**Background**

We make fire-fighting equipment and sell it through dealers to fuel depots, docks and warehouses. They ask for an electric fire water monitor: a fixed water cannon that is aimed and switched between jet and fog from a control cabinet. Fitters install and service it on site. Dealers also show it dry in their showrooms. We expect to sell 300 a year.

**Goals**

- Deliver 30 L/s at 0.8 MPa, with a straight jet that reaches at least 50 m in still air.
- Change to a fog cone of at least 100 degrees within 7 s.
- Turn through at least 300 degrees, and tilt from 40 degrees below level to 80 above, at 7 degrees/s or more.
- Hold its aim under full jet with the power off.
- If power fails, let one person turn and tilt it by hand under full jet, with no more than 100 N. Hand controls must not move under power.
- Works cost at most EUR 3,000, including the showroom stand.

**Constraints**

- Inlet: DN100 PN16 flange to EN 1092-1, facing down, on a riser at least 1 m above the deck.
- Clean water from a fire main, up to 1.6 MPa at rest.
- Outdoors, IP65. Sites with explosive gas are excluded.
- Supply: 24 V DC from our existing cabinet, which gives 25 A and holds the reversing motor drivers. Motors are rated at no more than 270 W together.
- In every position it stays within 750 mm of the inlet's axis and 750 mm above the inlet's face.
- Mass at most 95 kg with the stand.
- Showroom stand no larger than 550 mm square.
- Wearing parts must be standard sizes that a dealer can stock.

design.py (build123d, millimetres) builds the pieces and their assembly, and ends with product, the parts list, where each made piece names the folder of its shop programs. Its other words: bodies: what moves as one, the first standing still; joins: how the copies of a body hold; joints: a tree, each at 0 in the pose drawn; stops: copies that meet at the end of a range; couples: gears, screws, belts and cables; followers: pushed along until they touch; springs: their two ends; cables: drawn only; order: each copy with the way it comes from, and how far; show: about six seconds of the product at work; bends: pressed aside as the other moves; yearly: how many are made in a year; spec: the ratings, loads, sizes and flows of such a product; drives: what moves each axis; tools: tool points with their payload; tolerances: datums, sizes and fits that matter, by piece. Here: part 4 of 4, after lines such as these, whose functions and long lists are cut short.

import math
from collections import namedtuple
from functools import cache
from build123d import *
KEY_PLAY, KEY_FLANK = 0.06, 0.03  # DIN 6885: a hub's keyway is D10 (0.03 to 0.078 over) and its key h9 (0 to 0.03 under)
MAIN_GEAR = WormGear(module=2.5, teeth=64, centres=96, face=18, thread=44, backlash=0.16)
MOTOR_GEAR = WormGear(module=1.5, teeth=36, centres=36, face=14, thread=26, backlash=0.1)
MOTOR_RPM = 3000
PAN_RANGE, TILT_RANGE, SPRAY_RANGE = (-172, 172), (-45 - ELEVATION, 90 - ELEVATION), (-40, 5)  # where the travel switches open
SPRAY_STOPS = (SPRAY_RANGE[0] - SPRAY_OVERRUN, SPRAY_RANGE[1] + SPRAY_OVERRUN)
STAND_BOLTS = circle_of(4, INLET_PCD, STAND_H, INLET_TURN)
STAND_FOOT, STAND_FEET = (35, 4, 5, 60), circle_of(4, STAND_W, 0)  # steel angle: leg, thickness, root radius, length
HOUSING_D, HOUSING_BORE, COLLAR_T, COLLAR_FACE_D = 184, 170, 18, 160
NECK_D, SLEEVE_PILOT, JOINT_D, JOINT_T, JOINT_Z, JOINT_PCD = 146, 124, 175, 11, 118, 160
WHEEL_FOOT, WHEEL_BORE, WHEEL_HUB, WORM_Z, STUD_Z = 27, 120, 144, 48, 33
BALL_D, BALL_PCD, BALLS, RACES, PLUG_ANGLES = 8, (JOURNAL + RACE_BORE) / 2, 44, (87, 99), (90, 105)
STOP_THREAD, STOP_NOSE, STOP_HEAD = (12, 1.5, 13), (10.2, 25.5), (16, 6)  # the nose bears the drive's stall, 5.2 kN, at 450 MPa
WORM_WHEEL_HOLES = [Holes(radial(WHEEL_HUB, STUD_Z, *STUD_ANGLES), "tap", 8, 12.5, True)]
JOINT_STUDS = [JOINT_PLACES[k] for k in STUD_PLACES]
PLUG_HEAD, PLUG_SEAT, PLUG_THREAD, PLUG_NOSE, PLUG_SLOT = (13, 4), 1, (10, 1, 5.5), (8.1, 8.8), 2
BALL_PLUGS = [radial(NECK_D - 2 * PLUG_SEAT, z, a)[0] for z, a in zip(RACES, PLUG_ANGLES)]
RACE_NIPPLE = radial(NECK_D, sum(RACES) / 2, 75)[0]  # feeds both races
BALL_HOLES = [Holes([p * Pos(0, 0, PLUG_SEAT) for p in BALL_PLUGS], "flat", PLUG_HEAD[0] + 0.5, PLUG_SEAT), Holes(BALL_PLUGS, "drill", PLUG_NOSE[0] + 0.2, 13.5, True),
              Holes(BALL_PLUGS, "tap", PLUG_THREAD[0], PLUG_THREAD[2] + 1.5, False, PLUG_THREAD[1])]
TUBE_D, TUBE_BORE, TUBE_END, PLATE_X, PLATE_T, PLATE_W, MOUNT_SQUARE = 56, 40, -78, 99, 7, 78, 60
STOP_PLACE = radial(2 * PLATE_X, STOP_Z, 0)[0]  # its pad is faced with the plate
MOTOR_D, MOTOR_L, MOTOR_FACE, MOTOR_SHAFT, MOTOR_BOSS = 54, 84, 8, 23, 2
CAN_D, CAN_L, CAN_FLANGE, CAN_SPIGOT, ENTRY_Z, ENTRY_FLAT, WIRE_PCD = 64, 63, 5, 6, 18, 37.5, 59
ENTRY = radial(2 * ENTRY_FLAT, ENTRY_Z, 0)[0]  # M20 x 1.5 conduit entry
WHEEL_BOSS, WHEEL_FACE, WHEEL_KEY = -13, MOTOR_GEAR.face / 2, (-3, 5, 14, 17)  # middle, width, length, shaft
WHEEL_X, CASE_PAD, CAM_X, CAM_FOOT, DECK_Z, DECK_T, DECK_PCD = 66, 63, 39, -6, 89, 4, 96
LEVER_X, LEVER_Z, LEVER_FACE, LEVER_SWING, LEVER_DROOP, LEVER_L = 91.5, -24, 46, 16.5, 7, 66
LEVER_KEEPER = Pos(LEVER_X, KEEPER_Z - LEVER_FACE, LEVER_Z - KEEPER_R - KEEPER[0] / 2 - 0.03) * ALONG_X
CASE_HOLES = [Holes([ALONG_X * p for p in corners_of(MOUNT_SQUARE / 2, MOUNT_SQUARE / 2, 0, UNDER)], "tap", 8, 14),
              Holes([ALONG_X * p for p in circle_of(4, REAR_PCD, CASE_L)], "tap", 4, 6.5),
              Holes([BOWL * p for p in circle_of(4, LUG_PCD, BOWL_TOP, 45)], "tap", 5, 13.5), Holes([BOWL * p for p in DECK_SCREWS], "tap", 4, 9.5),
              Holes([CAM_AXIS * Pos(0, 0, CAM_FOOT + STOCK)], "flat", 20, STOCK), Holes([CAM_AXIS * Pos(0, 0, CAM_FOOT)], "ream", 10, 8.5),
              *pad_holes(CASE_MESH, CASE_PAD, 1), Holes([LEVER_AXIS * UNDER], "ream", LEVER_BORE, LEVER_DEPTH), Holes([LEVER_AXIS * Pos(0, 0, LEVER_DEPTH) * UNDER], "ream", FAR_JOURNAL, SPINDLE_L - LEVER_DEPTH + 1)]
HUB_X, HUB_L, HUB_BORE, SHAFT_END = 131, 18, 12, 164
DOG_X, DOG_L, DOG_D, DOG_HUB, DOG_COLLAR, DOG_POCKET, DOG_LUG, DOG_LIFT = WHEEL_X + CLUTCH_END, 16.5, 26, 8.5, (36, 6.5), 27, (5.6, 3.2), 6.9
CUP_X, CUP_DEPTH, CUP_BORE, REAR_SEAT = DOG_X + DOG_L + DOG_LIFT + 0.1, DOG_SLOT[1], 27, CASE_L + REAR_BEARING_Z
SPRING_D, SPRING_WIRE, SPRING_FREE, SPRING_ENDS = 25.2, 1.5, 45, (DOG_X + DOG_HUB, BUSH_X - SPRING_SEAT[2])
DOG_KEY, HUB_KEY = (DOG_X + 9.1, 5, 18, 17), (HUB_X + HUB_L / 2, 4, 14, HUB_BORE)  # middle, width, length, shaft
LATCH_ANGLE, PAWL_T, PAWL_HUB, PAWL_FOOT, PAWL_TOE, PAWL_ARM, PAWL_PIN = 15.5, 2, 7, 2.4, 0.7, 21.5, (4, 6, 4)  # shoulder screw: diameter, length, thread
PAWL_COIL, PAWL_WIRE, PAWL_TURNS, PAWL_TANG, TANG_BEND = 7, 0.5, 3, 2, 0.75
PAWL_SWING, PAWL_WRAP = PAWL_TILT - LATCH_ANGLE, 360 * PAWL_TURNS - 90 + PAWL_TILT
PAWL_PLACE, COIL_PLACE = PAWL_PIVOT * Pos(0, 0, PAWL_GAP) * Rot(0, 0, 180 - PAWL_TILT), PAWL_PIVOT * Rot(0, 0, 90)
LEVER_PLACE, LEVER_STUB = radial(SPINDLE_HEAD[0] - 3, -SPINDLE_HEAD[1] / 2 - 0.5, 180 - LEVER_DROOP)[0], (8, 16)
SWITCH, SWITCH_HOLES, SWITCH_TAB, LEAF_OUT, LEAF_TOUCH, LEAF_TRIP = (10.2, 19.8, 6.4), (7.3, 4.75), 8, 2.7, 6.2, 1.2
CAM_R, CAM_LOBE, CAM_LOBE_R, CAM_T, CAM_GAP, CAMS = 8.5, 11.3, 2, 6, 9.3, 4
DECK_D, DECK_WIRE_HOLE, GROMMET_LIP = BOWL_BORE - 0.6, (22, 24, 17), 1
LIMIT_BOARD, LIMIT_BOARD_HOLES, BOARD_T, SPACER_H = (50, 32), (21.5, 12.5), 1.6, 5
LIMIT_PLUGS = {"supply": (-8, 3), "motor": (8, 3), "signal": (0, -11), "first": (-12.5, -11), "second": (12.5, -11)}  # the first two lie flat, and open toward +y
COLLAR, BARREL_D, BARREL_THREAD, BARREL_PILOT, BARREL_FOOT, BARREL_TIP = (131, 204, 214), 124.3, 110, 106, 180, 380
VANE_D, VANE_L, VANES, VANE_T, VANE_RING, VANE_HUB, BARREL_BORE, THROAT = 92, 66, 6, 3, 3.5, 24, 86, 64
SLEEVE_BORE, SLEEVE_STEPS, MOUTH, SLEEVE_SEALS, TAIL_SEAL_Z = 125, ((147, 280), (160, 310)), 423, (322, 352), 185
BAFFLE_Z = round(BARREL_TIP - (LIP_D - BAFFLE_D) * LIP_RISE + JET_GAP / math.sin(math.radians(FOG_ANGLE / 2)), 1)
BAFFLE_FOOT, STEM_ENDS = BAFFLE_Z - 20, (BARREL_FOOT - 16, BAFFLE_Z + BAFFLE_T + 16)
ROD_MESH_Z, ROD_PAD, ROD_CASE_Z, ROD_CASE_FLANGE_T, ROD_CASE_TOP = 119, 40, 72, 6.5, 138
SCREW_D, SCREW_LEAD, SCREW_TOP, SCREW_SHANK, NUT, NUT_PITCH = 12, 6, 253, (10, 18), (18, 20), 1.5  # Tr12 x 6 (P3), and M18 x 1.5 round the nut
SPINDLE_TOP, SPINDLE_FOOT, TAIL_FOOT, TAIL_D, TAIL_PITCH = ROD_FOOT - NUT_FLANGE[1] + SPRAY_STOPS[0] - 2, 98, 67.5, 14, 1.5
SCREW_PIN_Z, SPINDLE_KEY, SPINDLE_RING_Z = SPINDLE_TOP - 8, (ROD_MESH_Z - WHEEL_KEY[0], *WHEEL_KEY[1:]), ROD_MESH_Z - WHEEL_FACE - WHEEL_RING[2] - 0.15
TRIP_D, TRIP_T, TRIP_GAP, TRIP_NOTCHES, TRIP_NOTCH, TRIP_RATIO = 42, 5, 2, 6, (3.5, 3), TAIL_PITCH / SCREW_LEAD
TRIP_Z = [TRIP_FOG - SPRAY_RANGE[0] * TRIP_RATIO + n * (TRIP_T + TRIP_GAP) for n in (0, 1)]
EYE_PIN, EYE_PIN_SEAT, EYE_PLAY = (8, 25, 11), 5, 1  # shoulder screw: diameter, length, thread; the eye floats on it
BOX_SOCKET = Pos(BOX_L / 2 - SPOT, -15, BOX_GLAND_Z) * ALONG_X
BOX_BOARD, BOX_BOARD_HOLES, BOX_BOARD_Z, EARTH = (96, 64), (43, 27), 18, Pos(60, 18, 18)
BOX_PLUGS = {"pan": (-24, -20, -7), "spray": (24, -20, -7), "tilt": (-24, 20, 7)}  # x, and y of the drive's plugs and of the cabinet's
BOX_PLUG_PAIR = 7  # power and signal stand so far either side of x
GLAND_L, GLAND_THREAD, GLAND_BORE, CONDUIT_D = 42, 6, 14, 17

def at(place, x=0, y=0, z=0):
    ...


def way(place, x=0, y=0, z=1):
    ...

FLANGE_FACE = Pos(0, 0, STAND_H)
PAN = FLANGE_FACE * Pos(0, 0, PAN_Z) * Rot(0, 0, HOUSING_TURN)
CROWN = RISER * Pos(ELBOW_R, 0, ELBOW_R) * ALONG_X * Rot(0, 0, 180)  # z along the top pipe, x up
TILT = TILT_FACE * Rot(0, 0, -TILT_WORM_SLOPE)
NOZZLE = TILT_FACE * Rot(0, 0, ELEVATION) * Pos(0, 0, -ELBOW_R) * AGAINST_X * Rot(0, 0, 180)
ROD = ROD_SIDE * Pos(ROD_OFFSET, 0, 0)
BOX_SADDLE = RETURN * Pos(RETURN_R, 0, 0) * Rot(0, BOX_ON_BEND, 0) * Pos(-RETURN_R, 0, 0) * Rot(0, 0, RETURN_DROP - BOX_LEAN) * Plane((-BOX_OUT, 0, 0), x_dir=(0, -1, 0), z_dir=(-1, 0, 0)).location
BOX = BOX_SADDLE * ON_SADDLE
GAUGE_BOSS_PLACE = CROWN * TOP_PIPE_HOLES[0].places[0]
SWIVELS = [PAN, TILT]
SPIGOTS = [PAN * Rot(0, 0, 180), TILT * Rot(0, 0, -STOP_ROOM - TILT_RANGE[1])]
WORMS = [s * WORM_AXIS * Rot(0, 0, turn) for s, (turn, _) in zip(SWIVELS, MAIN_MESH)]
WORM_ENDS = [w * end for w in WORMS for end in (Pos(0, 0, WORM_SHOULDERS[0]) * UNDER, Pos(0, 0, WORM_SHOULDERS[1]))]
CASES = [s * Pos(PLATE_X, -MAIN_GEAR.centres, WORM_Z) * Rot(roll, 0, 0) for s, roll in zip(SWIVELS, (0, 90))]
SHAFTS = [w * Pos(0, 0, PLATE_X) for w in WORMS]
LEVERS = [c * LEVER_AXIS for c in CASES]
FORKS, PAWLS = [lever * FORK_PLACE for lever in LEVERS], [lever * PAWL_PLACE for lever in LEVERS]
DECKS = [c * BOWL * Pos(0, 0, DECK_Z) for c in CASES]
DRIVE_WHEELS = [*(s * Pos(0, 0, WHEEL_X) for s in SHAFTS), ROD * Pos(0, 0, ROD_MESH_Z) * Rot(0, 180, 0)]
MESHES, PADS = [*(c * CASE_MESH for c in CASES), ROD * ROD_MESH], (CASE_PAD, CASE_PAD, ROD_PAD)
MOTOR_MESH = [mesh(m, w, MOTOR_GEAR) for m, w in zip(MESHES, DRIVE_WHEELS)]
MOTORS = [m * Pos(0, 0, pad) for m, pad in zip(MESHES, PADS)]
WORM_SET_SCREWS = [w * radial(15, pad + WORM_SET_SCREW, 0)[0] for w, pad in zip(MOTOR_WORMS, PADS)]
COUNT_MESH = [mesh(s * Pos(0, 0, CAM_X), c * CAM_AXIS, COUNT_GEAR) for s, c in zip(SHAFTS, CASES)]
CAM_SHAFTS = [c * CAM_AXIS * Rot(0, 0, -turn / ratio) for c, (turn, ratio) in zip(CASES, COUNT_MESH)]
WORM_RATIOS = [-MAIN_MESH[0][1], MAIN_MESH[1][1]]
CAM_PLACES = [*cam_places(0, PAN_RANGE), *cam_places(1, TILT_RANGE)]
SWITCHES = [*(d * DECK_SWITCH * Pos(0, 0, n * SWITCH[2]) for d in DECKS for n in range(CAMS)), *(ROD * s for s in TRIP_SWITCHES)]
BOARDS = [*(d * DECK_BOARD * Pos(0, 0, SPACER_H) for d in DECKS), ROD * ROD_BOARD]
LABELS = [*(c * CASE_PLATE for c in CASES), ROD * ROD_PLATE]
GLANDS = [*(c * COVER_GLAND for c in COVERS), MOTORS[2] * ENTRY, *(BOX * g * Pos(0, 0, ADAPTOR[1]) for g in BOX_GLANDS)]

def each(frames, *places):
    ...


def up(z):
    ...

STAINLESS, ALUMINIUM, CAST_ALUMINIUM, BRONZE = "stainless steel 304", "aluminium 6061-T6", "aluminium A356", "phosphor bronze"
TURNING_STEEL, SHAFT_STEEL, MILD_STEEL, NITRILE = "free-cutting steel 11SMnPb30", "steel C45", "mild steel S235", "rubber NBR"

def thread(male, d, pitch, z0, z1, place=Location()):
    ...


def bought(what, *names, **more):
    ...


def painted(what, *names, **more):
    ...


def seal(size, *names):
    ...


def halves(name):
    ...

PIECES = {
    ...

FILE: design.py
    **bought("sealed socket 19 poles 10 A with cap, M20 x 1.5", "Supply socket", material="brass C360", finish="nickel", grams=90, threads=[thread(True, 20, 1.5, 0, -9)]),
    **painted("grease nipple DIN 71412 C M6, 90 degrees", "Grease nipple", material="steel", threads=[thread(True, 6, 1, 0, -5.5)]),
    **painted("grease nipple DIN 71412 A M6", "Race nipple", material=STAINLESS, threads=[thread(True, 6, 1, 0, -6)]),
    **bought("BEARING 6203", *halves("Worm bearing")), **bought("BEARING 6004", *halves("Front bearing")), **bought("BEARING 6002", *halves("Rear bearing")),
    **bought("BEARING 608", *halves("Tip bearing")), **bought("BEARING 6003", *halves("Screw bearing")), **bought("BALL 8", "Ball", material="stainless steel 420"),
    **bought("thrust ball bearing 51103", "Thrust washer", "Thrust race", material="bearing steel 100Cr6"),
    **bought("thrust ball bearing F8-16M", "Hub thrust washer", "Hub thrust race", material="bearing steel 100Cr6"),
    **bought("thrust washer AS 1226", "Spring seat", material="bearing steel 100Cr6"), **bought("flanged PTFE-lined bush 10 x 12 x 12", "Pilot bush", material="steel"),
    **bought("shim DIN 988 18 x 25 x 0.5", "Cap shim", material="steel"), **bought("shim DIN 988 8 x 14 x 0.5", "Hub shim", material="steel"),
    **bought("hardened dowel ISO 8734 8 x 32", "Stop pin", material="bearing steel 100Cr6"), **bought("bonded seal M8, 14 x 1", "Bonded seal", material="steel", finish="zinc steel"),
    **bought("shoulder screw ISO 7379 8 x 25, M6", "Eye screw", material=STAINLESS, finish="stainless steel", threads=[thread(True, 6, 1, 0, -EYE_PIN[2])]),
    **bought("knurled drive rivet GB 827 2 x 5", "Plate rivet", material=STAINLESS, finish="stainless steel"),
    **bought("shoulder screw 4 x 6, M3", "Pawl screw", material="steel", finish="blackened steel", threads=[thread(True, 3, 0.5, 0, -PAWL_PIN[2])]),
    **bought("shaft seal 15 x 24 x 5", "Lip seal", material=NITRILE, finish="black rubber"), **bought("shaft seal 17 x 28 x 6", "Shaft seal", material=NITRILE, finish="black rubber"),
    **bought("snap ring SW 17", "Wheel ring", material="spring steel", finish="blackened steel", flexible=True),
    **bought("PTFE guide strip 6.3 x 1.5", "Guide strip", material="PTFE", finish="brown plastic", flexible=True),
    **bought("parallel key DIN 6885 A 5 x 5 x 18", "Dog key", material=SHAFT_STEEL), **bought("parallel key DIN 6885 A 4 x 4 x 14", "Hub key", material=SHAFT_STEEL),
    **bought("parallel key DIN 6885 A 5 x 5 x 14", "Wheel key", material=SHAFT_STEEL), **bought("spacer 3.2 x 8 x 15", "Trip spacer", material="brass C360", finish="nickel"),
    **bought("spacer 3.2 x 6 x 5", "Spacer", material="PA6", finish="white plastic"), **bought("cable grommet 12 x 17, for 4 mm sheet", "Grommet", material=NITRILE, finish="black rubber"),
    **seal("164.5x3", "Dust seal"), **seal("117x3.5", "Water seal"), **seal("117x2", "Back seal"), **seal("144x1.5", "Foot seal"), **seal("128x3", "Flange seal"), **seal("36x2", "Cap seal", "Output seal", "Pilot seal"),
    **seal("59x1.5", "Case seal"), **seal("57x1.5", "Rear seal"), **seal("13x1.5", "Lever seal"), **seal("110x1.5", "Cover seal"), **seal("61x1.5", "Can seal"),
    **seal("102x2", "Barrel seal"), **seal("119x3.5", "Sleeve seal"), **seal("22x1.5", "Rod seal"), **seal("42x2", "Guide seal"), **seal("14x1.5", "Wire seal"),
    **bought("O-ring cord 1.5, 341 long", "Rod cord", material=NITRILE, finish="black rubber"), **bought("O-ring cord 1.5, 470 long", "Box cord", material=NITRILE, finish="black rubber"),
    **bought("ISO4017 M16x45", "Stand bolt", finish="zinc steel"), **bought("ISO7089 M16", "Stand washer", finish="zinc steel"), **bought("ISO4032 M16", "Stand nut", finish="zinc steel"),
    **painted("ISO4017 M4x12", "Cap screw"), **painted("ROD M8x30", "Guide stud"), **painted("ROD M8x27", "Mount stud"), **painted("DIN1587 M8", "Dome nut"), **painted("ISO4032 M8", "Mount nut"),
    **painted("ISO7040 M10", "Hub nut"), **painted("ISO7089 M10", "Hub washer"), **bought("ISO7040 M12", "Stem nut", finish="stainless steel", material=STAINLESS), **bought("ISO7089 M5", "Earth washer"),
    **painted("ISO4762 M6x20", "Flange screw", "Guide screw"), **painted("ISO4762 M6x50", "Saddle screw"), **painted("ISO4762 M5x20", "Cover screw"), **painted("ISO4762 M4x45", "Can screw"),
    **painted("ISO4762 M4x12", "Rear screw", "Rod cover screw"), **bought("ISO4762 M4x12", "Deck screw"), **bought("ISO4762 M4x10", "Fork screw"), **bought("ISO4762 M8x20", "Box screw"),
    **bought("ISO4762 M6x20", "Lid screw", finish="stainless steel"),
    **bought("ISO4762 M5x16", "Housing screw"), **bought("ISO4762 M5x16", "Bracket screw", finish="stainless steel"), **bought("ISO4762 M5x8", "Earth screw"),
    **bought("ISO4762 M3x20", "Motor screw"), **bought("ISO4762 M3x10", "Deck board screw"), **bought("ISO7380 M3x25", "Trip screw"), **bought("ISO4762 M3x6", "Board screw"),
    **bought("ISO4762 M2x30", "Stack screw"), **bought("ISO4762 M2x10", "Switch screw"),
    **bought("ISO4026 M8x16", "Locking stud"),
    **bought("ISO4026 M4x4", "Worm set screw"), **bought("ISO4026 M4x3", "Nut set screw"), **bought("ISO4026 M3x4", "Cam screw"),
    **bought("ISO2338 5x14", "Housing dowel"), **painted("ISO2338 5x20", "Lever keeper", material="stainless steel 303"), **bought("ISO2338 4x20", "Screw pin"), **bought("ISO2338 4x12", "Plate pin"),
}
# Every screw, stud and plug without a lock nut goes in with thread locker; the gauge, the ball plugs and the stop screws with thread sealant.
THREADS = {"Outlet tube": [thread(False, BARREL_THREAD, 2, 195, COLLAR[2])], "Barrel": [thread(True, BARREL_THREAD, 2, 196, 210)],
           "Ball plug": [thread(True, *PLUG_THREAD[:2], -1.5, -PLUG_THREAD[2])],
           "Stop screw": [thread(True, *STOP_THREAD[:2], -2.5, -STOP_THREAD[2])], "Gear housing": [thread(False, *STOP_THREAD[:2], 0, HOUSING_BORE / 2 - PLATE_X, STOP_PLACE)],
           "Swivel sleeve": [*(thread(False, 8, 1.25, 0, -JOINT_T, p) for p in JOINT_STUDS), *(thread(False, *PLUG_THREAD[:2], 0, -BALL_HOLES[2].depth, p) for p in BALL_PLUGS)],
           "Actuator case": [thread(False, 8, 1.25, 0, -CASE_HOLES[0].depth, p) for p in CASE_HOLES[0].places],
           "Screw spindle": [thread(True, TAIL_D, TAIL_PITCH, TAIL_FOOT, SPINDLE_FOOT - 3)], "Trip nut": [thread(False, TAIL_D, TAIL_PITCH, 0, TRIP_T)]}
for name, threads in THREADS.items():
    PIECES[name]["threads"] = threads


def flanks(key, play, z):
    """Both flanks of a key or keyway, each held to its place from the middle."""
    return {"features": [{"at": [side * (key[1] + play) / 2, key[3] / 2 + 1, z], "place": KEY_FLANK} for side in (-1, 1)]}


TOLERANCES = {"Handwheel": flanks(HUB_KEY, KEY_PLAY, HUB_L / 2), "Hub key": flanks(HUB_KEY, 0, HUB_KEY[0]),
              "Drive wheel": flanks(WHEEL_KEY, KEY_PLAY, WHEEL_KEY[0]), "Wheel key": flanks(SPINDLE_KEY, 0, SPINDLE_KEY[0])}

# Copies are numbered drive by drive: 0 is pan, 1 tilt and 2 spray. These come several to a drive.
SETS = {"Locking stud": 3, "Ball": len(RACES) * BALLS, "Ball plug": 2, "Grease nipple": 2, "Flange screw": 10, "Guide stud": 2, "Dome nut": 2, "Housing screw": 6, "Worm bearing inner": 2, "Worm bearing outer": 2,
        "Thrust washer": 2, "Thrust race": 2, "Cap screw": 6, "Mount stud": 4, "Mount nut": 4, "Rear screw": 4, "Deck screw": 3, "Cam": CAMS, "Cam screw": CAMS, "Switch": CAMS, "Switch leaf": CAMS,
        "Stack screw": 2, "Spacer": 4, "Deck board screw": 4, "Cover screw": 4, "Motor screw": 4, "Can screw": 4, "Plate rivet": 4, "Wire seal": 2, "Plate pin": 2, "Fork screw": 2}
AXES, MOTOR_WORM_NAMES = ("pan", "tilt", "spray"), ("Actuator worm-1", "Actuator worm-2", "Rod worm-1")


def of(k, *names):
    return [f"{name}-{k * SETS.get(name, 1) + n + 1}" for name in names for n in range(SETS.get(name, 1))]


def numbered(name, *numbers):
    return [f"{name}-{n}" for n in numbers]


# ------------------------------------------------------------------ what moves
# Balls and the rolling parts of bearings ride with one of their rings
ON_SPIGOT = ("Spigot", "Worm wheel", "Locking stud", "Dust seal")
ON_HOUSING = ("Swivel sleeve", "Ball", "Ball plug", "Race nipple", "Water seal", "Back seal", "Foot seal", "Flange seal", "Flange screw", "Guide stud", "Dome nut", "Gear housing", "Housing screw", "Housing dowel", "Stop screw", "Grease nipple",
              "Worm bearing outer", "Thrust race", "Cap shim", "Worm cap", "Cap screw", "Cap seal", "Bend flange", "Actuator case", "Mount stud", "Mount nut", "Output cap", "Output seal", "Case seal", "Front bearing outer",
              "Shaft seal", "Rear bearing outer", "Rear cap", "Rear seal", "Lip seal", "Rear screw", "Lever keeper", "Switch deck", "Grommet", "Deck screw", "Switch", "Switch leaf", "Stack screw", "Spacer", "Deck board screw",
              "Actuator cover", "Cover seal", "Cover screw", "Blanking plug")
ON_CASE = ("Limit board", "Data plate", "Plate rivet", "Motor housing", "Pilot seal", "Wire seal", "Motor stator", "Hub thrust race", "Motor screw", "Tip bearing outer", "Motor can", "Can seal", "Can screw", "Gland")
ON_WORM = ("Main worm", "Worm bearing inner", "Thrust washer", "Front bearing inner", "Output shaft", "Wheel ring", "Dog key", "Clutch spring", "Spring seat")
ON_LEVER = ("Lever spindle", "Lever seal", "Lever", "Fork", "Fork screw", "Pawl spring", "Pawl screw")
ON_HAND_SHAFT = ("Hand shaft", "Pilot bush", "Rear bearing inner", "Hub key", "Handwheel", "Hub washer", "Hub nut")
BODIES = {
    "base": ["Stand-1"],
    "turret": [*of(0, *ON_HOUSING, *ON_CASE), *of(1, *ON_HOUSING, *ON_CASE), *numbered("Gland", 4, 5, 6), *numbered("Entry adaptor", 1, 2, 3),
               *numbered("Box screw", 1, 2), *numbered("Bonded seal", 1, 2), *numbered("Board screw", 5, 6, 7, 8), *numbered("Lid screw", 1, 2, 3, 4),
               *of(0, "Elbow", "Top pipe", "Return bend", "Tail pipe", "Gauge boss", "Gauge", "Box saddle", "Junction box", "Terminal board", "Earth screw", "Earth washer", "Box cord", "Box lid", "Supply socket")],
    "nozzle": [*of(1, *ON_SPIGOT, "Elbow"), *of(2, *ON_CASE), *numbered("Stop pin", 2, 3), *numbered("Switch", 9, 10), *numbered("Switch leaf", 9, 10),
               *of(0, "Outlet tube", "Barrel", "Barrel seal", "Vane insert", "Stem", "Baffle", "Rod saddle", "Rod case", "Guide tube", "Guide seal", "Rod seal", "Trip bracket", "Rod cord", "Rod cover"),
               *(c for name in ("Sleeve seal", "Guide strip", "Stem nut", "Guide screw", "Saddle screw", "Screw bearing outer", "Trip spacer", "Trip screw") for c in numbered(name, 1, 2)),
               *(c for name in ("Switch screw", "Rod cover screw", "Board screw") for c in numbered(name, 1, 2, 3, 4))],
    "sleeve": [*of(0, "Sleeve", "Rod bracket", "Eye screw", "Push rod", "Lead nut", "Nut set screw"), *numbered("Bracket screw", 1, 2)],
    "spray screw": [*of(0, "Screw spindle", "Lead screw", "Screw pin", "Wheel key"), *of(2, "Drive wheel", "Wheel ring"), *numbered("Screw bearing inner", 1, 2)],
    "fog nut": ["Trip nut-1"],
    "jet nut": ["Trip nut-2"],
}


def joint(name, kind, on, moves, place, **more):
    return {"name": name, "type": kind, "on": on, "moves": moves, "at": at(place), "axis": way(place), **more}


# The travel switches end pan and tilt; the stop screws meet their pins about a degree further on. The sleeve's range is from stop to stop.
TRIP_NUTS = {"fog nut": "Trip nut-1", "jet nut": "Trip nut-2"}
JOINTS = [joint("pan", "hinge", "base", "turret", PAN, range=PAN_RANGE), joint("tilt", "hinge", "turret", "nozzle", TILT, range=TILT_RANGE),
          joint("spray", "slide", "nozzle", "sleeve", NOZZLE * up(SLEEVE_SEALS[0]), range=SPRAY_STOPS), joint("spray screw", "hinge", "nozzle", "spray screw", ROD * up(ROD_MESH_Z)),
          *(joint(name, "slide", "nozzle", name, ROD * up(z), range=[end * TRIP_RATIO for end in SPRAY_STOPS]) for name, z in zip(TRIP_NUTS, TRIP_Z))]
COUPLES = [{"follows": "spray screw", "drive": "spray", "ratio": -360 / SCREW_LEAD, "between": ["Lead screw-1", "Lead nut-1"], "unit": True},
           *({"follows": name, "drive": "spray screw", "ratio": -TAIL_PITCH / 360, "between": [copy, "Screw spindle-1"]} for name, copy in TRIP_NUTS.items())]
STOPS = [{"joint": "spray", "at": end, "between": [other, "Guide tube-1"]} for end, other in zip(SPRAY_STOPS, ("Rod bracket-1", "Push rod-1"))]
FOLLOWERS, SPRINGS, BENDS = [], [], [list(pair) for pair in zip(numbered("Switch leaf", 9, 10), TRIP_NUTS.values())]
JOINS = [*([a, b, "weld"] for a, b in (
    *((foot, "Stand-1") for foot in numbered("Stand foot", 1, 2, 3, 4)), ("Inlet flange-1", "Stub-1"), ("Stub-1", "Spigot-1"), ("Bend flange-1", "Elbow-1"), ("Elbow-1", "Top pipe-1"), ("Top pipe-1", "Return bend-1"), ("Return bend-1", "Tail pipe-1"),
    ("Tail pipe-1", "Bend flange-2"), ("Gauge boss-1", "Top pipe-1"), ("Box saddle-1", "Return bend-1"), ("Spigot-2", "Elbow-2"), ("Elbow-2", "Outlet tube-1"), ("Rod saddle-1", "Outlet tube-1"))),
    *([a, "Screw spindle-1", "press"] for a in ("Screw pin-1", *numbered("Screw bearing inner", 1, 2))), *([a, "Rod case-1", "press"] for a in numbered("Screw bearing outer", 1, 2))]

for k, axis in enumerate(AXES):
    case, worm, carrier = ("Rod case-1" if k == 2 else f"Actuator case-{k + 1}"), MOTOR_WORM_NAMES[k], ("nozzle" if k == 2 else "turret")
    BODIES[f"{axis} rotor"] = [worm, *of(k, "Motor rotor", "Worm set screw", "Hub shim", "Hub thrust washer", "Tip bearing inner")]
    JOINTS.append(joint(f"{axis} rotor", "hinge", carrier, f"{axis} rotor", MESHES[k]))
    JOINS += [[*of(k, "Tip bearing inner"), worm, "press"], [*of(k, "Tip bearing outer"), case, "press"], *([rivet, case, "press"] for rivet in of(k, "Plate rivet"))]
    if k == 2:
        COUPLES.append({"follows": "spray rotor", "drive": "spray screw", "ratio": -MOTOR_MESH[k][1], "between": [worm, "Drive wheel-3"]})
        continue
    shaft, wheel, dog, lever, pawl, cams, hand = (f"{axis} {name}" for name in ("worm", "wheel", "dog", "lever", "pawl", "cams", "handwheel"))
    BODIES |= {shaft: of(k, *ON_WORM), wheel: of(k, "Drive wheel", "Clutch plate", "Plate pin"), dog: of(k, "Dog"), lever: of(k, *ON_LEVER), pawl: of(k, "Pawl"),
               cams: of(k, "Cam shaft", "Count wheel", "Cam", "Cam screw"), hand: of(k, *ON_HAND_SHAFT)}
    # The handwheel stands still under power. The lever lifts the dog out of the clutch plate, which then runs free, and into the hand shaft, which then turns the main worm.
    # The pawl keeps it there until the motor starts. The couples give the clutch as its spring leaves it.
    JOINTS += [joint(shaft, "hinge", "turret", shaft, WORMS[k]), joint(dog, "slide", shaft, dog, SHAFTS[k] * up(DOG_X), range=[0, DOG_LIFT + 0.1]),
               joint(lever, "hinge", "turret", lever, LEVERS[k], range=[0, LEVER_SWING], holds_by=of(k, "Pawl", "Clutch plate")),
               joint(pawl, "hinge", lever, pawl, PAWLS[k], range=[0, round(PAWL_SWING, 1)]), joint(cams, "hinge", "turret", cams, CAM_SHAFTS[k]),
               joint(wheel, "hinge", "turret", wheel, DRIVE_WHEELS[k]), joint(hand, "hinge", "turret", hand, SHAFTS[k] * up(REAR_SEAT))]
    COUPLES += [{"follows": shaft, "drive": axis, "ratio": WORM_RATIOS[k], "between": of(k, "Main worm", "Worm wheel")},
                {"follows": wheel, "drive": shaft, "ratio": 1, "between": of(k, "Clutch plate", "Dog")},
                {"follows": f"{axis} rotor", "drive": wheel, "ratio": MOTOR_MESH[k][1], "between": [worm, *of(k, "Drive wheel")]},
                {"follows": cams, "drive": shaft, "ratio": 1 / COUNT_MESH[k][1], "between": of(k, "Count wheel", "Output shaft")}]
    STOPS += [{"joint": lever, "at": end, "between": of(k, "Lever spindle", "Lever keeper")} for end in (0, LEVER_SWING)]
    FOLLOWERS += [{"joint": dog, "between": of(k, "Dog", "Fork"), "toward": -1}, {"joint": pawl, "between": of(k, "Pawl", "Clutch plate"), "toward": 1}]
    SPRINGS += [{"copy": of(k, "Clutch spring")[0], "from": [dog, at(SHAFTS[k], z=SPRING_ENDS[0])], "to": [shaft, at(SHAFTS[k], z=SPRING_ENDS[1])]},
                {"copy": of(k, "Pawl spring")[0], "from": [lever, at(LEVERS[k] * COIL_PLACE, PAWL_COIL / 2, 0, -PAWL_TANG)], "to": [pawl, at(PAWLS[k], PAWL_COIL / 2, 0, PAWL_TANG)]}]
    BENDS += [list(pair) for pair in zip(of(k, "Switch leaf"), of(k, "Cam"))]
    JOINS += [[a, b, "press"] for names in (("Housing dowel", "Swivel sleeve"), ("Front bearing inner", "Output shaft"), ("Front bearing outer", "Output cap"), ("Rear bearing inner", "Hand shaft"),
                                            ("Lip seal", "Rear cap"), ("Shaft seal", "Output cap"), ("Pilot bush", "Hand shaft"), ("Lever", "Lever spindle"), ("Lever keeper", "Actuator case"),
                                            ("Count wheel", "Cam shaft")) for a, b in [of(k, *names)]]
    JOINS += [[pin, *of(k, "Clutch plate"), "press"] for pin in of(k, "Plate pin")]
    JOINS += [[a, *of(k, seat), "press"] for rings, seat in zip(halves("Worm bearing"), ("Main worm", "Gear housing")) for a in of(k, rings)]

# 90 W at 3000 rpm is 0.29 N m, for ten minutes at a time; the shut cans shed no more. Through 36:1 at 65 % and 64:1 at 47 % that is 200 N m, and twice as much at the current limit.
# The jet passes 70 beside the pan axis and takes 84 N m of that at its working 0.8 MPa, the seals and balls 40 more; 16 bar is what the shell is rated to hold, at rest.
# Through 36:1 and a lead of 6 mm at 45 % it is 3 kN at 5 A, which the spray driver's limit of 3.5 A keeps to 2 kN. The worms lock themselves.
SLEW_SPEED = round(MOTOR_RPM * 6 / MOTOR_GEAR.teeth / MAIN_GEAR.teeth, 1)
RATINGS = [(200, 400, SLEW_SPEED), (200, 400, SLEW_SPEED), (1000, 2000, round(MOTOR_RPM / 60 / MOTOR_GEAR.teeth * SCREW_LEAD, 1))]
DRIVES = [{"joint": axis, "by": of(k, "Motor stator", "Motor rotor"), "rated": rated, "peak": peak, "speed": speed, "brake": False} for k, (axis, (rated, peak, speed)) in enumerate(zip(AXES, RATINGS))]


# ------------------------------------------------------------------ order of assembly
def put(what, place=None, travel=0, axis=(0, 0, 1), **more):
    """One step; a negative travel brings it from the other side."""
    step = {"put": [what] if isinstance(what, str) else what, **more}
    if travel:
        step |= {"from": way(place, *(math.copysign(1, travel) * v for v in axis)), "travel": abs(travel)}
    return step


def one_by_one(names, places, travel):
    return [put(name, place, travel) for name, place in zip(names, places)]


def by_path(what, place, *moves, **more):
    return {"put": [what] if isinstance(what, str) else what, "path": [way(place, *move) for move in moves], **more}


def group(name, first, *steps):
    return {"group": name, "steps": [put(first), *steps]}


X, Y = (1, 0, 0), (0, 1, 0)


def wheel_steps(k, pins):
    s = SPIGOTS[k]
    return [put(of(k, "Dust seal"), s, 110), put(pins, s, 110), put(of(k, "Worm wheel"), s, 100), *one_by_one(of(k, "Locking stud"), each([s], *WORM_WHEEL_HOLES[0].places), 45)]


def housing_steps(k):
    s = SWIVELS[k]
    return [group(f"{AXES[k]} sleeve", of(k, "Swivel sleeve"), put(of(k, "Back seal"), s, 25), put(of(k, "Water seal"), s, 20), put(of(k, "Flange seal"), s, 10), put(of(k, "Guide stud"), s, 40),
                  put(of(k, "Housing dowel"), s, -20)),
            put(f"@{AXES[k]} sleeve", s, -40), put(of(k, "Flange screw"), s, -60), put(of(k, "Dome nut"), s, 14), put(of(k, "Race nipple"), s * RACE_NIPPLE, 25),
            group(f"{AXES[k]} housing", of(k, "Gear housing"), put(of(k, "Grease nipple"), s, 20), put(of(k, "Foot seal"), s, 20)), put(f"@{AXES[k]} housing", s, -30), put(of(k, "Housing screw"), s, -80)]


def ball_steps(k):
    """With the flange resting on the spigot's end, the races lie level. Each ball goes in at the plug hole and is rolled round to its place."""
    s, steps, pitch = SWIVELS[k], [], 360 / BALLS
    for row, plug in enumerate(BALL_PLUGS):
        names, angles = of(k, "Ball")[row * BALLS:], [n * pitch - 360 * (n > BALLS / 2) for n in range(BALLS)]
        steps += [put(names[n], s * plug, 45, turn={"at": at(s), "axis": way(s), "angle": round(-angles[n], 3)}) for n in sorted(range(BALLS), key=lambda n: -abs(angles[n]))[:-1]]
        steps += [put(names[0], s * plug, 45), put(of(k, "Ball plug")[row], s * plug, 35)]
    return [*steps, put(of(k, "Stop screw"), s * STOP_PLACE, 30)]


def worm_steps(k):
    w, steps = WORMS[k], []
    for end, place in enumerate(WORM_ENDS[2 * k:2 * k + 2]):
        steps += [put([of(k, name)[end] for name in names], place, 60) for names in (halves("Worm bearing"), ("Thrust washer", "Thrust race"))]
    return [by_path(of(k, "Main worm"), w, (0, 0, 7 * MAIN_GEAR.lead), (0, 0, 130), lead=MAIN_GEAR.lead, at=at(w)), *steps, put(of(k, "Cap shim"), w, -20),
            group(f"{AXES[k]} cap", of(k, "Worm cap"), put(of(k, "Cap seal"), w, 15)), put(f"@{AXES[k]} cap", w, -20), put(of(k, "Cap screw"), w, -20)]


def motor_steps(k):
    m, axis = MESHES[k], AXES[k]
    return [group(f"{axis} motor", of(k, "Motor stator", "Motor rotor"), put(of(k, "Hub thrust washer", "Hub thrust race"), m, -30), put(of(k, "Hub shim"), m, -30),
                  put(MOTOR_WORM_NAMES[k], m, -30), put(of(k, "Worm set screw"), WORM_SET_SCREWS[k], 30),
                  put(of(k, "Motor housing"), m, -140), put(of(k, "Pilot seal"), m, -100), put(of(k, "Wire seal"), m, -100), put(of(k, "Motor screw"), m, -115)),
            by_path(f"@{axis} motor", m, (0, 0, 6 * MOTOR_GEAR.lead), (0, 0, 80), lead=MOTOR_GEAR.lead, at=at(m)),
            group(f"{axis} can", of(k, "Motor can"), put(of(k, "Can seal"), m, -15)), put(f"@{axis} can", m, 75), put(of(k, "Can screw"), m, 110),
            put(of(k, "Data plate"), LABELS[k], 20), put(of(k, "Plate rivet"), LABELS[k], 20)]


def actuator_group(k):
    c, s, lever, axis = CASES[k], SHAFTS[k], LEVERS[k], AXES[k]
    switches = [put(list(pair), c, 35) for pair in zip(of(k, "Switch"), of(k, "Switch leaf"))]
    cams = [step for cam, screw, place in zip(of(k, "Cam"), of(k, "Cam screw"), CAM_PLACES[CAMS * k:]) for step in (put(cam, c, 35), put(screw, place, -90, X))]
    return group(
        f"{axis} actuator", of(k, "Actuator case"), put(of(k, *halves("Tip bearing")), MESHES[k], 110),
        group(f"{axis} front", of(k, "Output cap"), put(of(k, "Output seal"), s, -15), put(of(k, "Case seal"), s, 20), put(of(k, "Shaft seal"), s, 25), put(of(k, *halves("Front bearing")), s, 20)),
        put(f"@{axis} front", s, -25),
        group(f"{axis} shaft", of(k, "Output shaft"), put(of(k, "Drive wheel"), s, 120), group(f"{axis} plate", of(k, "Clutch plate"), put(of(k, "Plate pin"), s, -15)), put(f"@{axis} plate", s, 70),
              put(of(k, "Wheel ring"), s, 60), put(of(k, "Dog key"), s, 35, Y)), put(f"@{axis} shaft", s, 135),
        group(f"{axis} fork", of(k, "Fork"), put(of(k, "Pawl spring"), lever, 15), put(of(k, "Pawl"), lever, 15), put(of(k, "Pawl screw"), lever, 20)), put(f"@{axis} fork", s, 55),
        group(f"{axis} shifter", of(k, "Lever spindle"), put(of(k, "Lever seal"), lever, 85), put(of(k, "Lever"), lever * LEVER_PLACE, 25)),
        put(f"@{axis} shifter", lever, -95), put(of(k, "Lever keeper"), c * LEVER_KEEPER, 35), put(of(k, "Fork screw"), s, 40),
        put(of(k, "Dog"), s, 60), put(of(k, "Clutch spring"), s, 50), put(of(k, "Spring seat"), s, 30),
        group(f"{axis} stub", of(k, "Hand shaft"), put(of(k, "Pilot bush"), s, -20), put(of(k, *halves("Rear bearing")), s, 60)), put(f"@{axis} stub", s, 25),
        group(f"{axis} rear", of(k, "Rear cap"), put(of(k, "Rear seal"), s, -15), put(of(k, "Lip seal"), s, 15)), put(f"@{axis} rear", s, 70), put(of(k, "Rear screw"), s, 65),
        *motor_steps(k), put(of(k, "Blanking plug"), MOTORS[k] * ENTRY, 60),
        group(f"{axis} limits", of(k, "Switch deck"), put(of(k, "Grommet"), c, 15), put(of(k, "Cam shaft"), c, -40), put(of(k, "Count wheel"), c, -25), *cams, *switches, put(of(k, "Stack screw"), c, 40),
              put(of(k, "Spacer"), c, 40), put(of(k, "Limit board"), c, 40), put(of(k, "Deck board screw"), c, 40)), put(f"@{axis} limits", c, 125), put(of(k, "Deck screw"), c, 50),
        group(f"{axis} cover", of(k, "Actuator cover"), put(of(k, "Cover seal"), c, -15), put(of(k, "Gland"), GLANDS[k], 20)), put(f"@{axis} cover", c, 40), put(of(k, "Cover screw"), c, 55),
        put(of(k, "Hub key"), s, 15, Y), put(of(k, "Handwheel"), s, 45), put(of(k, "Hub washer"), s, 30), put(of(k, "Hub nut"), s, 30), put(of(k, "Mount stud"), s, -25))


def actuator_steps(k):
    levels = [at(SWIVELS[k].inverse() * CASES[k] * p)[2] - WORM_Z for p in CASE_HOLES[0].places]
    nuts = [by_path(name, SWIVELS[k], (-8.5, 0, 0), (0, -12, math.copysign(25, level))) for name, level in zip(of(k, "Mount nut"), levels)]
    return [actuator_group(k), put(f"@{AXES[k]} actuator", SHAFTS[k], 40), *nuts]


ROD_UNIT = group(
    "rod unit", "Rod case-1", put(of(2, *halves("Tip bearing")), MESHES[2], 100),
    group("rod spindle", "Push rod-1", put(["Lead nut-1", "Lead screw-1"], ROD, -40), put("Nut set screw-1", ROD, 15, Y), put("Screw spindle-1", ROD, -30), put("Screw pin-1", ROD, 30, X),
          put(of(1, *halves("Screw bearing")), ROD, -90)), put("@rod spindle", ROD, 95),
    put(of(0, *halves("Screw bearing")), ROD, -80), by_path("Wheel key-1", ROD, (0, 8, 0), (0, 0, -70)), put("Drive wheel-3", ROD, -70), put("Wheel ring-3", ROD, -55),
    put("Trip nut-2", ROD, -30), put("Trip nut-1", ROD, -25), put(numbered("Trip spacer", 1, 2), ROD, -15),
    group("trip", "Trip bracket-1", *(put([f"Switch-{n}", f"Switch leaf-{n}"], ROD, 15, Y) for n in (9, 10)), put(numbered("Switch screw", 1, 2, 3, 4), ROD, 20, Y)),
    by_path("@trip", ROD, (9, 0, 0), (0, 0, -55)), put(numbered("Trip screw", 1, 2), ROD, -30),
    group("guide", "Guide tube-1", put("Rod seal-1", ROD, 15), put("Guide seal-1", ROD, -15)), put("@guide", ROD, 180), put(numbered("Guide screw", 1, 2), ROD, 180),
    *motor_steps(2), put("Gland-3", GLANDS[2], 20), put("Rod cord-1", ROD, -15),
    group("rod cover", "Rod cover-1", put("Limit board-3", ROD, 25), put(numbered("Board screw", 1, 2, 3, 4), ROD, 30)), put("@rod cover", ROD, -20), put(numbered("Rod cover screw", 1, 2, 3, 4), ROD, -40))
ORDER = [
    put("Stand-1"), *(put(f"Stand foot-{n}", foot, 20, X) for n, foot in enumerate(STAND_FEET, 1)),
    group("base", "Inlet flange-1", put("Stub-1", PAN, 20), put("Spigot-1", PAN, 20), *wheel_steps(0, "Stop pin-1")), put("@base", PAN, 20),
    *(step for n, bolt in enumerate(STAND_BOLTS, 1) for step in (by_path(f"Stand washer-{n}", bolt, (0, 0, 6), (45, 0, 0)), by_path(f"Stand bolt-{n}", bolt, (0, 0, 47), (45, 0, 0)))),
    put(numbered("Stand nut", 1, 2, 3, 4), PAN, -25),
    group("main bend", "Bend flange-1", put("Elbow-1", PAN, 20), put("Top pipe-1", CROWN, 20), put("Return bend-1", CROWN, 20), put("Tail pipe-1", TILT, -20), put("Bend flange-2", TILT, -20),
          put("Gauge boss-1", GAUGE_BOSS_PLACE, 15), put("Box saddle-1", BOX_SADDLE, 25), *housing_steps(0), *housing_steps(1)),
    put("@main bend", PAN, 120), *ball_steps(0), *worm_steps(0),
    group("outlet", "Spigot-2", put("Elbow-2", TILT, -20), group("tube", "Outlet tube-1", put("Rod saddle-1", ROD, 30, X)), put("@tube", NOZZLE, 20),
          *wheel_steps(1, numbered("Stop pin", 2, 3))),
    put("@outlet", TILT, -120), *ball_steps(1), *worm_steps(1), *actuator_steps(0), *actuator_steps(1),
    group("barrel", "Barrel-1", put("Barrel seal-1", NOZZLE, -15), put("Sleeve seal-1", NOZZLE, 65), put("Sleeve seal-2", NOZZLE, 35), put(numbered("Guide strip", 1, 2), in_place="wound"),
          group("vanes", "Stem-1", put("Vane insert-1", NOZZLE, -90), put("Stem nut-1", NOZZLE, -25)), put("@vanes", NOZZLE, -235), put("Baffle-1", NOZZLE, 55), put("Stem nut-2", NOZZLE, 25)),
    put("@barrel", NOZZLE, 60), ROD_UNIT, put("@rod unit", ROD, 60, X), put(numbered("Saddle screw", 1, 2), ROD, 250),
    group("spray sleeve", "Sleeve-1", put("Rod bracket-1", ROD, 15, X), put(numbered("Bracket screw", 1, 2), ROD, 35, X)), put("@spray sleeve", ROD, 130), put("Eye screw-1", ROD, 40, X),
    put("Gauge-1", GAUGE_BOSS_PLACE, 20),
    group("box", "Junction box-1", *one_by_one(numbered("Entry adaptor", 1, 2, 3), GLANDS[3:], 20), *one_by_one(numbered("Gland", 4, 5, 6), GLANDS[3:], 20),
          put("Supply socket-1", BOX * BOX_SOCKET, 20)), put("@box", BOX, 30),
    put(numbered("Bonded seal", 1, 2), BOX, 70), put(numbered("Box screw", 1, 2), BOX, 95),
    put("Earth washer-1", BOX, 60), put("Earth screw-1", BOX, 70), put("Terminal board-1", BOX, 60), put(numbered("Board screw", 5, 6, 7, 8), BOX, 65),
    put("Box cord-1", BOX, 15), put("Box lid-1", BOX, 15), put(numbered("Lid screw", 1, 2, 3, 4), BOX, 45),
]

# ------------------------------------------------------------------ electrics
# Rail: 24 V DC, 25 A from the control cabinet, which holds the three reversing drivers (pan and tilt 5 A, limit 10 A; spray limit 3.5 A), their fuses and the stop button that cuts them.
#   It comes in at the supply socket, by a trailing cable with slack for the whole pan, and ends on the terminal board; the earth core goes to the earth screw.
#   No mains reaches the monitor. The earth straps that a hazardous site wants across both swivels are left out
# Pan motor:   driver 1 - terminal "pan"   - upper near conduit - limit board 1 - motor; two travel switches to the driver's enables, two signal switches to inputs 1 and 2.
# Tilt motor:  driver 2 - terminal "tilt"  - far conduit        - limit board 2 - motor; two travel switches to the driver's enables, two signal switches to inputs 3 and 4.
# Spray motor: driver 3 - terminal "spray" - lower near conduit - limit board 3 - motor; two travel switches to the driver's enables, which also tell the cabinet of each end.
# No switch carries motor current. A travel switch, shut in mid travel, passes 10 mA at 24 V; when it or its lead opens, the driver bars that direction and brakes by shorting the motor.
# A suppressor diode on each limit board lies across the motor. Motor cores are 1 mm2, signal cores 0.25. There are no brakes, encoders or fans.
# Leads come made up, with keyed XT30 (10.2 x 5.2) and PH (11.8 x 4.5) plugs that pass the glands, windows and grommets. The plugs are not drawn
POWER_D, SIGNAL_D, CORD_D, POWER_PITCH, SIGNAL_PITCH, POWER_AXIS = 2.2, 1.2, 3, 5, 2, 2.6
PAN_CONDUIT = [(191, 108, 449), (169, 45, 406), (116, -72, 386), (92, -148, 370), (78, -242, 345), (219, -272, 334)]
# The spray conduit is 1000 long; with the nozzle right down it needs 940.
SPRAY_CONDUIT = [(214, 93, 378), (130, 8, 357), (-46, -179, 396), (-232, -320, 466), (-343, -303, 523), (-385, -192, 517), (-423, -145, 488)]
TILT_CONDUIT = [(150, 410, 456), (0, 385, 488), (-150, 350, 535), (-266, 322, 546)]


def cable(d, finish, *runs, bend=4):
    """runs: (body, corners). Each corner is rounded to so many diameters, or as far as its legs allow."""
    bodies, corners = zip(*[(body, Vector(*point)) for body, points in runs for point in points])
    legs = [b - a for a, b in zip(corners, corners[1:])]
    turns = [0, *(math.tan(math.radians(a.get_angle(b)) / 2) + 1e-6 for a, b in zip(legs, legs[1:])), 0]
    room = [0.98 * leg.length / (before + after) for leg, before, after in zip(legs, turns, turns[1:])]
    stations = [(bodies[0], corners[0], legs[0])]
    for n in range(1, len(legs)):
        radius, come, go = min(bend * d, room[n - 1], room[n]), legs[n - 1].normalized(), legs[n].normalized()
        crown = [(bodies[n], corners[n] + (go - come).normalized() * radius * (math.hypot(1, turns[n]) - 1), come + go)] if turns[n] > 0.45 else []
        stations += [(bodies[n], corners[n] - come * radius * turns[n], come), *crown, (bodies[n], corners[n] + go * radius * turns[n], go)]
    stations.append((bodies[-1], corners[-1], legs[-1]))
    apart = [b for a, b in zip([None, *stations], stations) if a is None or b is stations[-1] or (b[1] - a[1]).length > d / 2]
    return {"d": d, "finish": finish, "through": [[body, [round(v, 2) for v in point], [round(v, 3) for v in leg.normalized()]] for body, point, leg in apart]}


def via(place, *points):
    return [at(place, *point) for point in points]


def mouth(k):
    return at(GLANDS[k], z=GLAND_L - 11)

def into_plug(board, plug, height, shift=0):
    """Down into an upright plug."""
    x, y = plug
    return via(board, (x + shift, y, BOARD_T + height), (x + shift, y, BOARD_T))


def into_flat_plug(board, plug, side, length, rise=None):
    """Along the board into a flat plug, from so far in front of it; with a rise it first comes down there."""
    x, y, z = LIMIT_PLUGS[plug][0] + side * POWER_PITCH / 2, LIMIT_PLUGS[plug][1], BOARD_T + POWER_AXIS
    return via(board, *([(x, y + length, z + rise)] if rise else []), (x, y + length, z), (x, y, z))


def through_gland(k, x, y, depth):
    return via(GLANDS[k], (x, y, GLAND_L - 11), (x, y, -depth))


def from_switch(n, side, out):
    return via(SWITCHES[n], *((SWITCH[0] + 2.8 + x, side * SWITCH_TAB, SWITCH[2] / 2) for x in (0, out)))


def round_motor(z):
    """From the spray motor's gland to the window opposite."""
    return [at(MOTORS[2] * Rot(0, 0, angle), WIRE_PCD / 2 + 0.5, 0, z) for angle in (30, 60, 90, 120, 150)]


def through_window(x, y, *heights):
    return [at(MOTORS[2], x - WIRE_PCD / 2, y, z) for z in heights]


TERMINALS, SOCKET = BOX * up(BOX_BOARD_Z), BOX * BOX_SOCKET
POLES, MOTOR_LEADS = ((-1, "red plastic"), (1, "black plastic")), 8  # a motor's leads leave it so many degrees either side
CABLES = [
    cable(CONDUIT_D, "black rubber", ("turret", [mouth(3), *PAN_CONDUIT, mouth(0)]), bend=12),
    cable(CONDUIT_D, "black rubber", ("turret", [mouth(4), *SPRAY_CONDUIT[:3]]), ("nozzle", [*SPRAY_CONDUIT[3:], mouth(2)]), bend=25),
    cable(CONDUIT_D, "black rubber", ("turret", [mouth(5), *TILT_CONDUIT, mouth(1)]), bend=12),
    cable(2.5, "green plastic", ("turret", [*via(SOCKET, (6.5, 0, -9), (6.5, 0, -22)), at(BOX * EARTH, 0, -4.5, 2.5)])),
]
for n, (axis, (x, out, back)) in enumerate(BOX_PLUGS.items()):
    power, signal, row = x - BOX_PLUG_PAIR, x + BOX_PLUG_PAIR, 4 * (n - 1)
    CABLES += [cable(CORD_D, "grey plastic", ("turret", [*through_gland(3 + n, 3, 0, 16), *into_plug(TERMINALS, (signal, out), 22)])),
               cable(CORD_D, "grey plastic", ("turret", [*via(SOCKET, (3, row, -9), (3, row, -20)), *into_plug(TERMINALS, (signal, back), 42)]))]
    for side, colour in POLES:
        CABLES += [cable(POWER_D, colour, ("turret", [*through_gland(3 + n, -2, 1.5 * side, 16), *into_plug(TERMINALS, (power, out), 38, side * POWER_PITCH / 2)])),
                   cable(POWER_D, colour, ("turret", [*via(SOCKET, (1.3 * side - 2, row, -9), (1.3 * side - 2, row, -20)), *into_plug(TERMINALS, (power, back), 38, side * POWER_PITCH / 2)]))]

for k in (0, 1):
    deck, board, (x, y, _) = DECKS[k], BOARDS[k], DECK_WIRE_HOLE
    CABLES.append(cable(CORD_D, "grey plastic", ("turret", [*through_gland(k, 0, -3, 20), *via(deck, (26, 38, 31), (24, -22, 31))[:2 * k], *into_plug(board, LIMIT_PLUGS["signal"], 20)])))
    for side, colour in POLES:
        past_switches = via(deck, (14 + side, 40 + side, 36), (13 + side, 8.5, 36))[:2 * k]
        down_to_motor = [*via(deck, (x + 1.3 * side, y, 14), (x + 1.3 * side, y, -20)), *via(MESHES[k], *((-1.3 * side, WIRE_PCD / 2, z) for z in (38, CASE_PAD + MOTOR_FACE + 5)))]
        CABLES += [cable(POWER_D, colour, ("turret", [*through_gland(k, 1.3 * side, 2, 20), *past_switches, *into_flat_plug(board, "supply", side, 29.5, 20 + 2 * k)])),
                   cable(POWER_D, colour, ("turret", [*into_flat_plug(board, "motor", side, 27)[::-1], *down_to_motor, at(MOTORS[k] * Rot(0, 0, MOTOR_LEADS * side), 0, MOTOR_D / 2, MOTOR_FACE + 15)]))]
        for n in range(CAMS):
            plug, shift = LIMIT_PLUGS[("first", "second")[n % 2]], (side / 2 + n // 2 * 2 - 1) * SIGNAL_PITCH
            CABLES.append(cable(SIGNAL_D, colour, ("turret", [*from_switch(CAMS * k + n, side, 7 + side), at(deck, 11 + side, 1, 23 + 1.5 * n), *into_plug(board, plug, 13 + n, shift)])))

CABLES.append(cable(CORD_D, "grey plastic", ("nozzle", [*via(MOTORS[2] * up(ENTRY_Z - 3), (ENTRY_FLAT + GLAND_L - 11, -3, 0), (WIRE_PCD / 2 + 0.5, -3, 0)), *round_motor(ENTRY_Z - 3), *through_window(0, 3.5, ENTRY_Z - 3, -29),
                                                        *via(ROD, (12, -26, 82), (-12, -26, 79)), *into_plug(BOARDS[2], LIMIT_PLUGS["signal"], 20)])))
for side, colour in POLES:
    level, pin = ENTRY_Z + 1.5 + 1.5 * side, (side / 2 - 1) * SIGNAL_PITCH
    CABLES += [cable(POWER_D, colour, ("nozzle", [*via(MOTORS[2] * up(level), (ENTRY_FLAT + GLAND_L - 11, -3, 0), (WIRE_PCD / 2 + 0.5, -3, 0)), *round_motor(level), *through_window(-1.2 * side, 0.5, level, -25 + side),
                                                  *into_flat_plug(BOARDS[2], "supply", side, 38)])),
               cable(POWER_D, colour, ("nozzle", [*into_flat_plug(BOARDS[2], "motor", side, 38)[::-1], *through_window(-1.2 * side, -3, -19 + 1.2 * side, MOTOR_FACE + 2),
                                                  at(MOTORS[2] * Rot(0, 0, MOTOR_LEADS * (2 - side)), -MOTOR_D / 2, 0, MOTOR_FACE + 15)])),
               cable(SIGNAL_D, colour, ("nozzle", [*via(SWITCHES[8], *((SWITCH[0] + 1.6, side * SWITCH_TAB, z) for z in (SWITCH[2] - 1.6, 14 + side))), *via(ROD, (-10, 21 + side, 60), (-25 - side, 14, 69 + side)),
                                                   *into_plug(BOARDS[2], LIMIT_PLUGS["first"], 13, pin)])),
               cable(SIGNAL_D, colour, ("nozzle", [*via(SWITCHES[9], *((SWITCH[0] + 1.6, side * SWITCH_TAB, z) for z in (1.6, -10))), *via(ROD, (10, 26, 85 + side), (-25, 20, 74 + side), (-25, -17, 71 + side)),
                                                   *into_plug(BOARDS[2], LIMIT_PLUGS["second"], 13, pin)]))]

product = {
    "name": "Electric fire water monitor",
    "yearly": 300,
    "pieces": PIECES, "bodies": BODIES, "joins": JOINS, "joints": JOINTS, "stops": STOPS, "couples": COUPLES, "followers": FOLLOWERS, "springs": SPRINGS, "bends": BENDS,
    "drives": DRIVES,
    "tolerances": TOLERANCES,
    "tools": [{"on": "Baffle-1", "at": at(NOZZLE, z=BAFFLE_Z), "payload_kg": 4}],  # the water in the outlet bend and nozzle; the jet's thrust stands under "loads"
    "cables": CABLES,
    "order": ORDER,
    "show": [{"move": {"pan": -95, "tilt": -35}, "seconds": 1.5}, {"move": {"spray": SPRAY_RANGE[0]}, "seconds": 0.8}, {"move": {"pan": 95, "tilt": -50}, "seconds": 2},
             {"move": {"tilt": 20, "spray": SPRAY_RANGE[1]}, "seconds": 1.2}, {"move": {"pan": 0, "tilt": 0, "spray": 0}, "seconds": 1.2}],
    "spec": {"grams": 85000,
             "volts": 24, "watts": 270, "ip": 65, "mates": [["Inlet flange-1", "PCD 180"]],
             "flows": [{"of": "water", "bar": 16, "in": at(FLANGE_FACE, z=25), "out": at(NOZZLE, x=THROAT / 2 - 5, z=BAFFLE_FOOT + 10)}],
             "loads": [{"on": "Barrel-1", "newtons": 1200, "way": way(NOZZLE, z=-1), "at": at(NOZZLE, z=BARREL_TIP)}, {"in": "Return bend-1", "bar": 16}]},
}
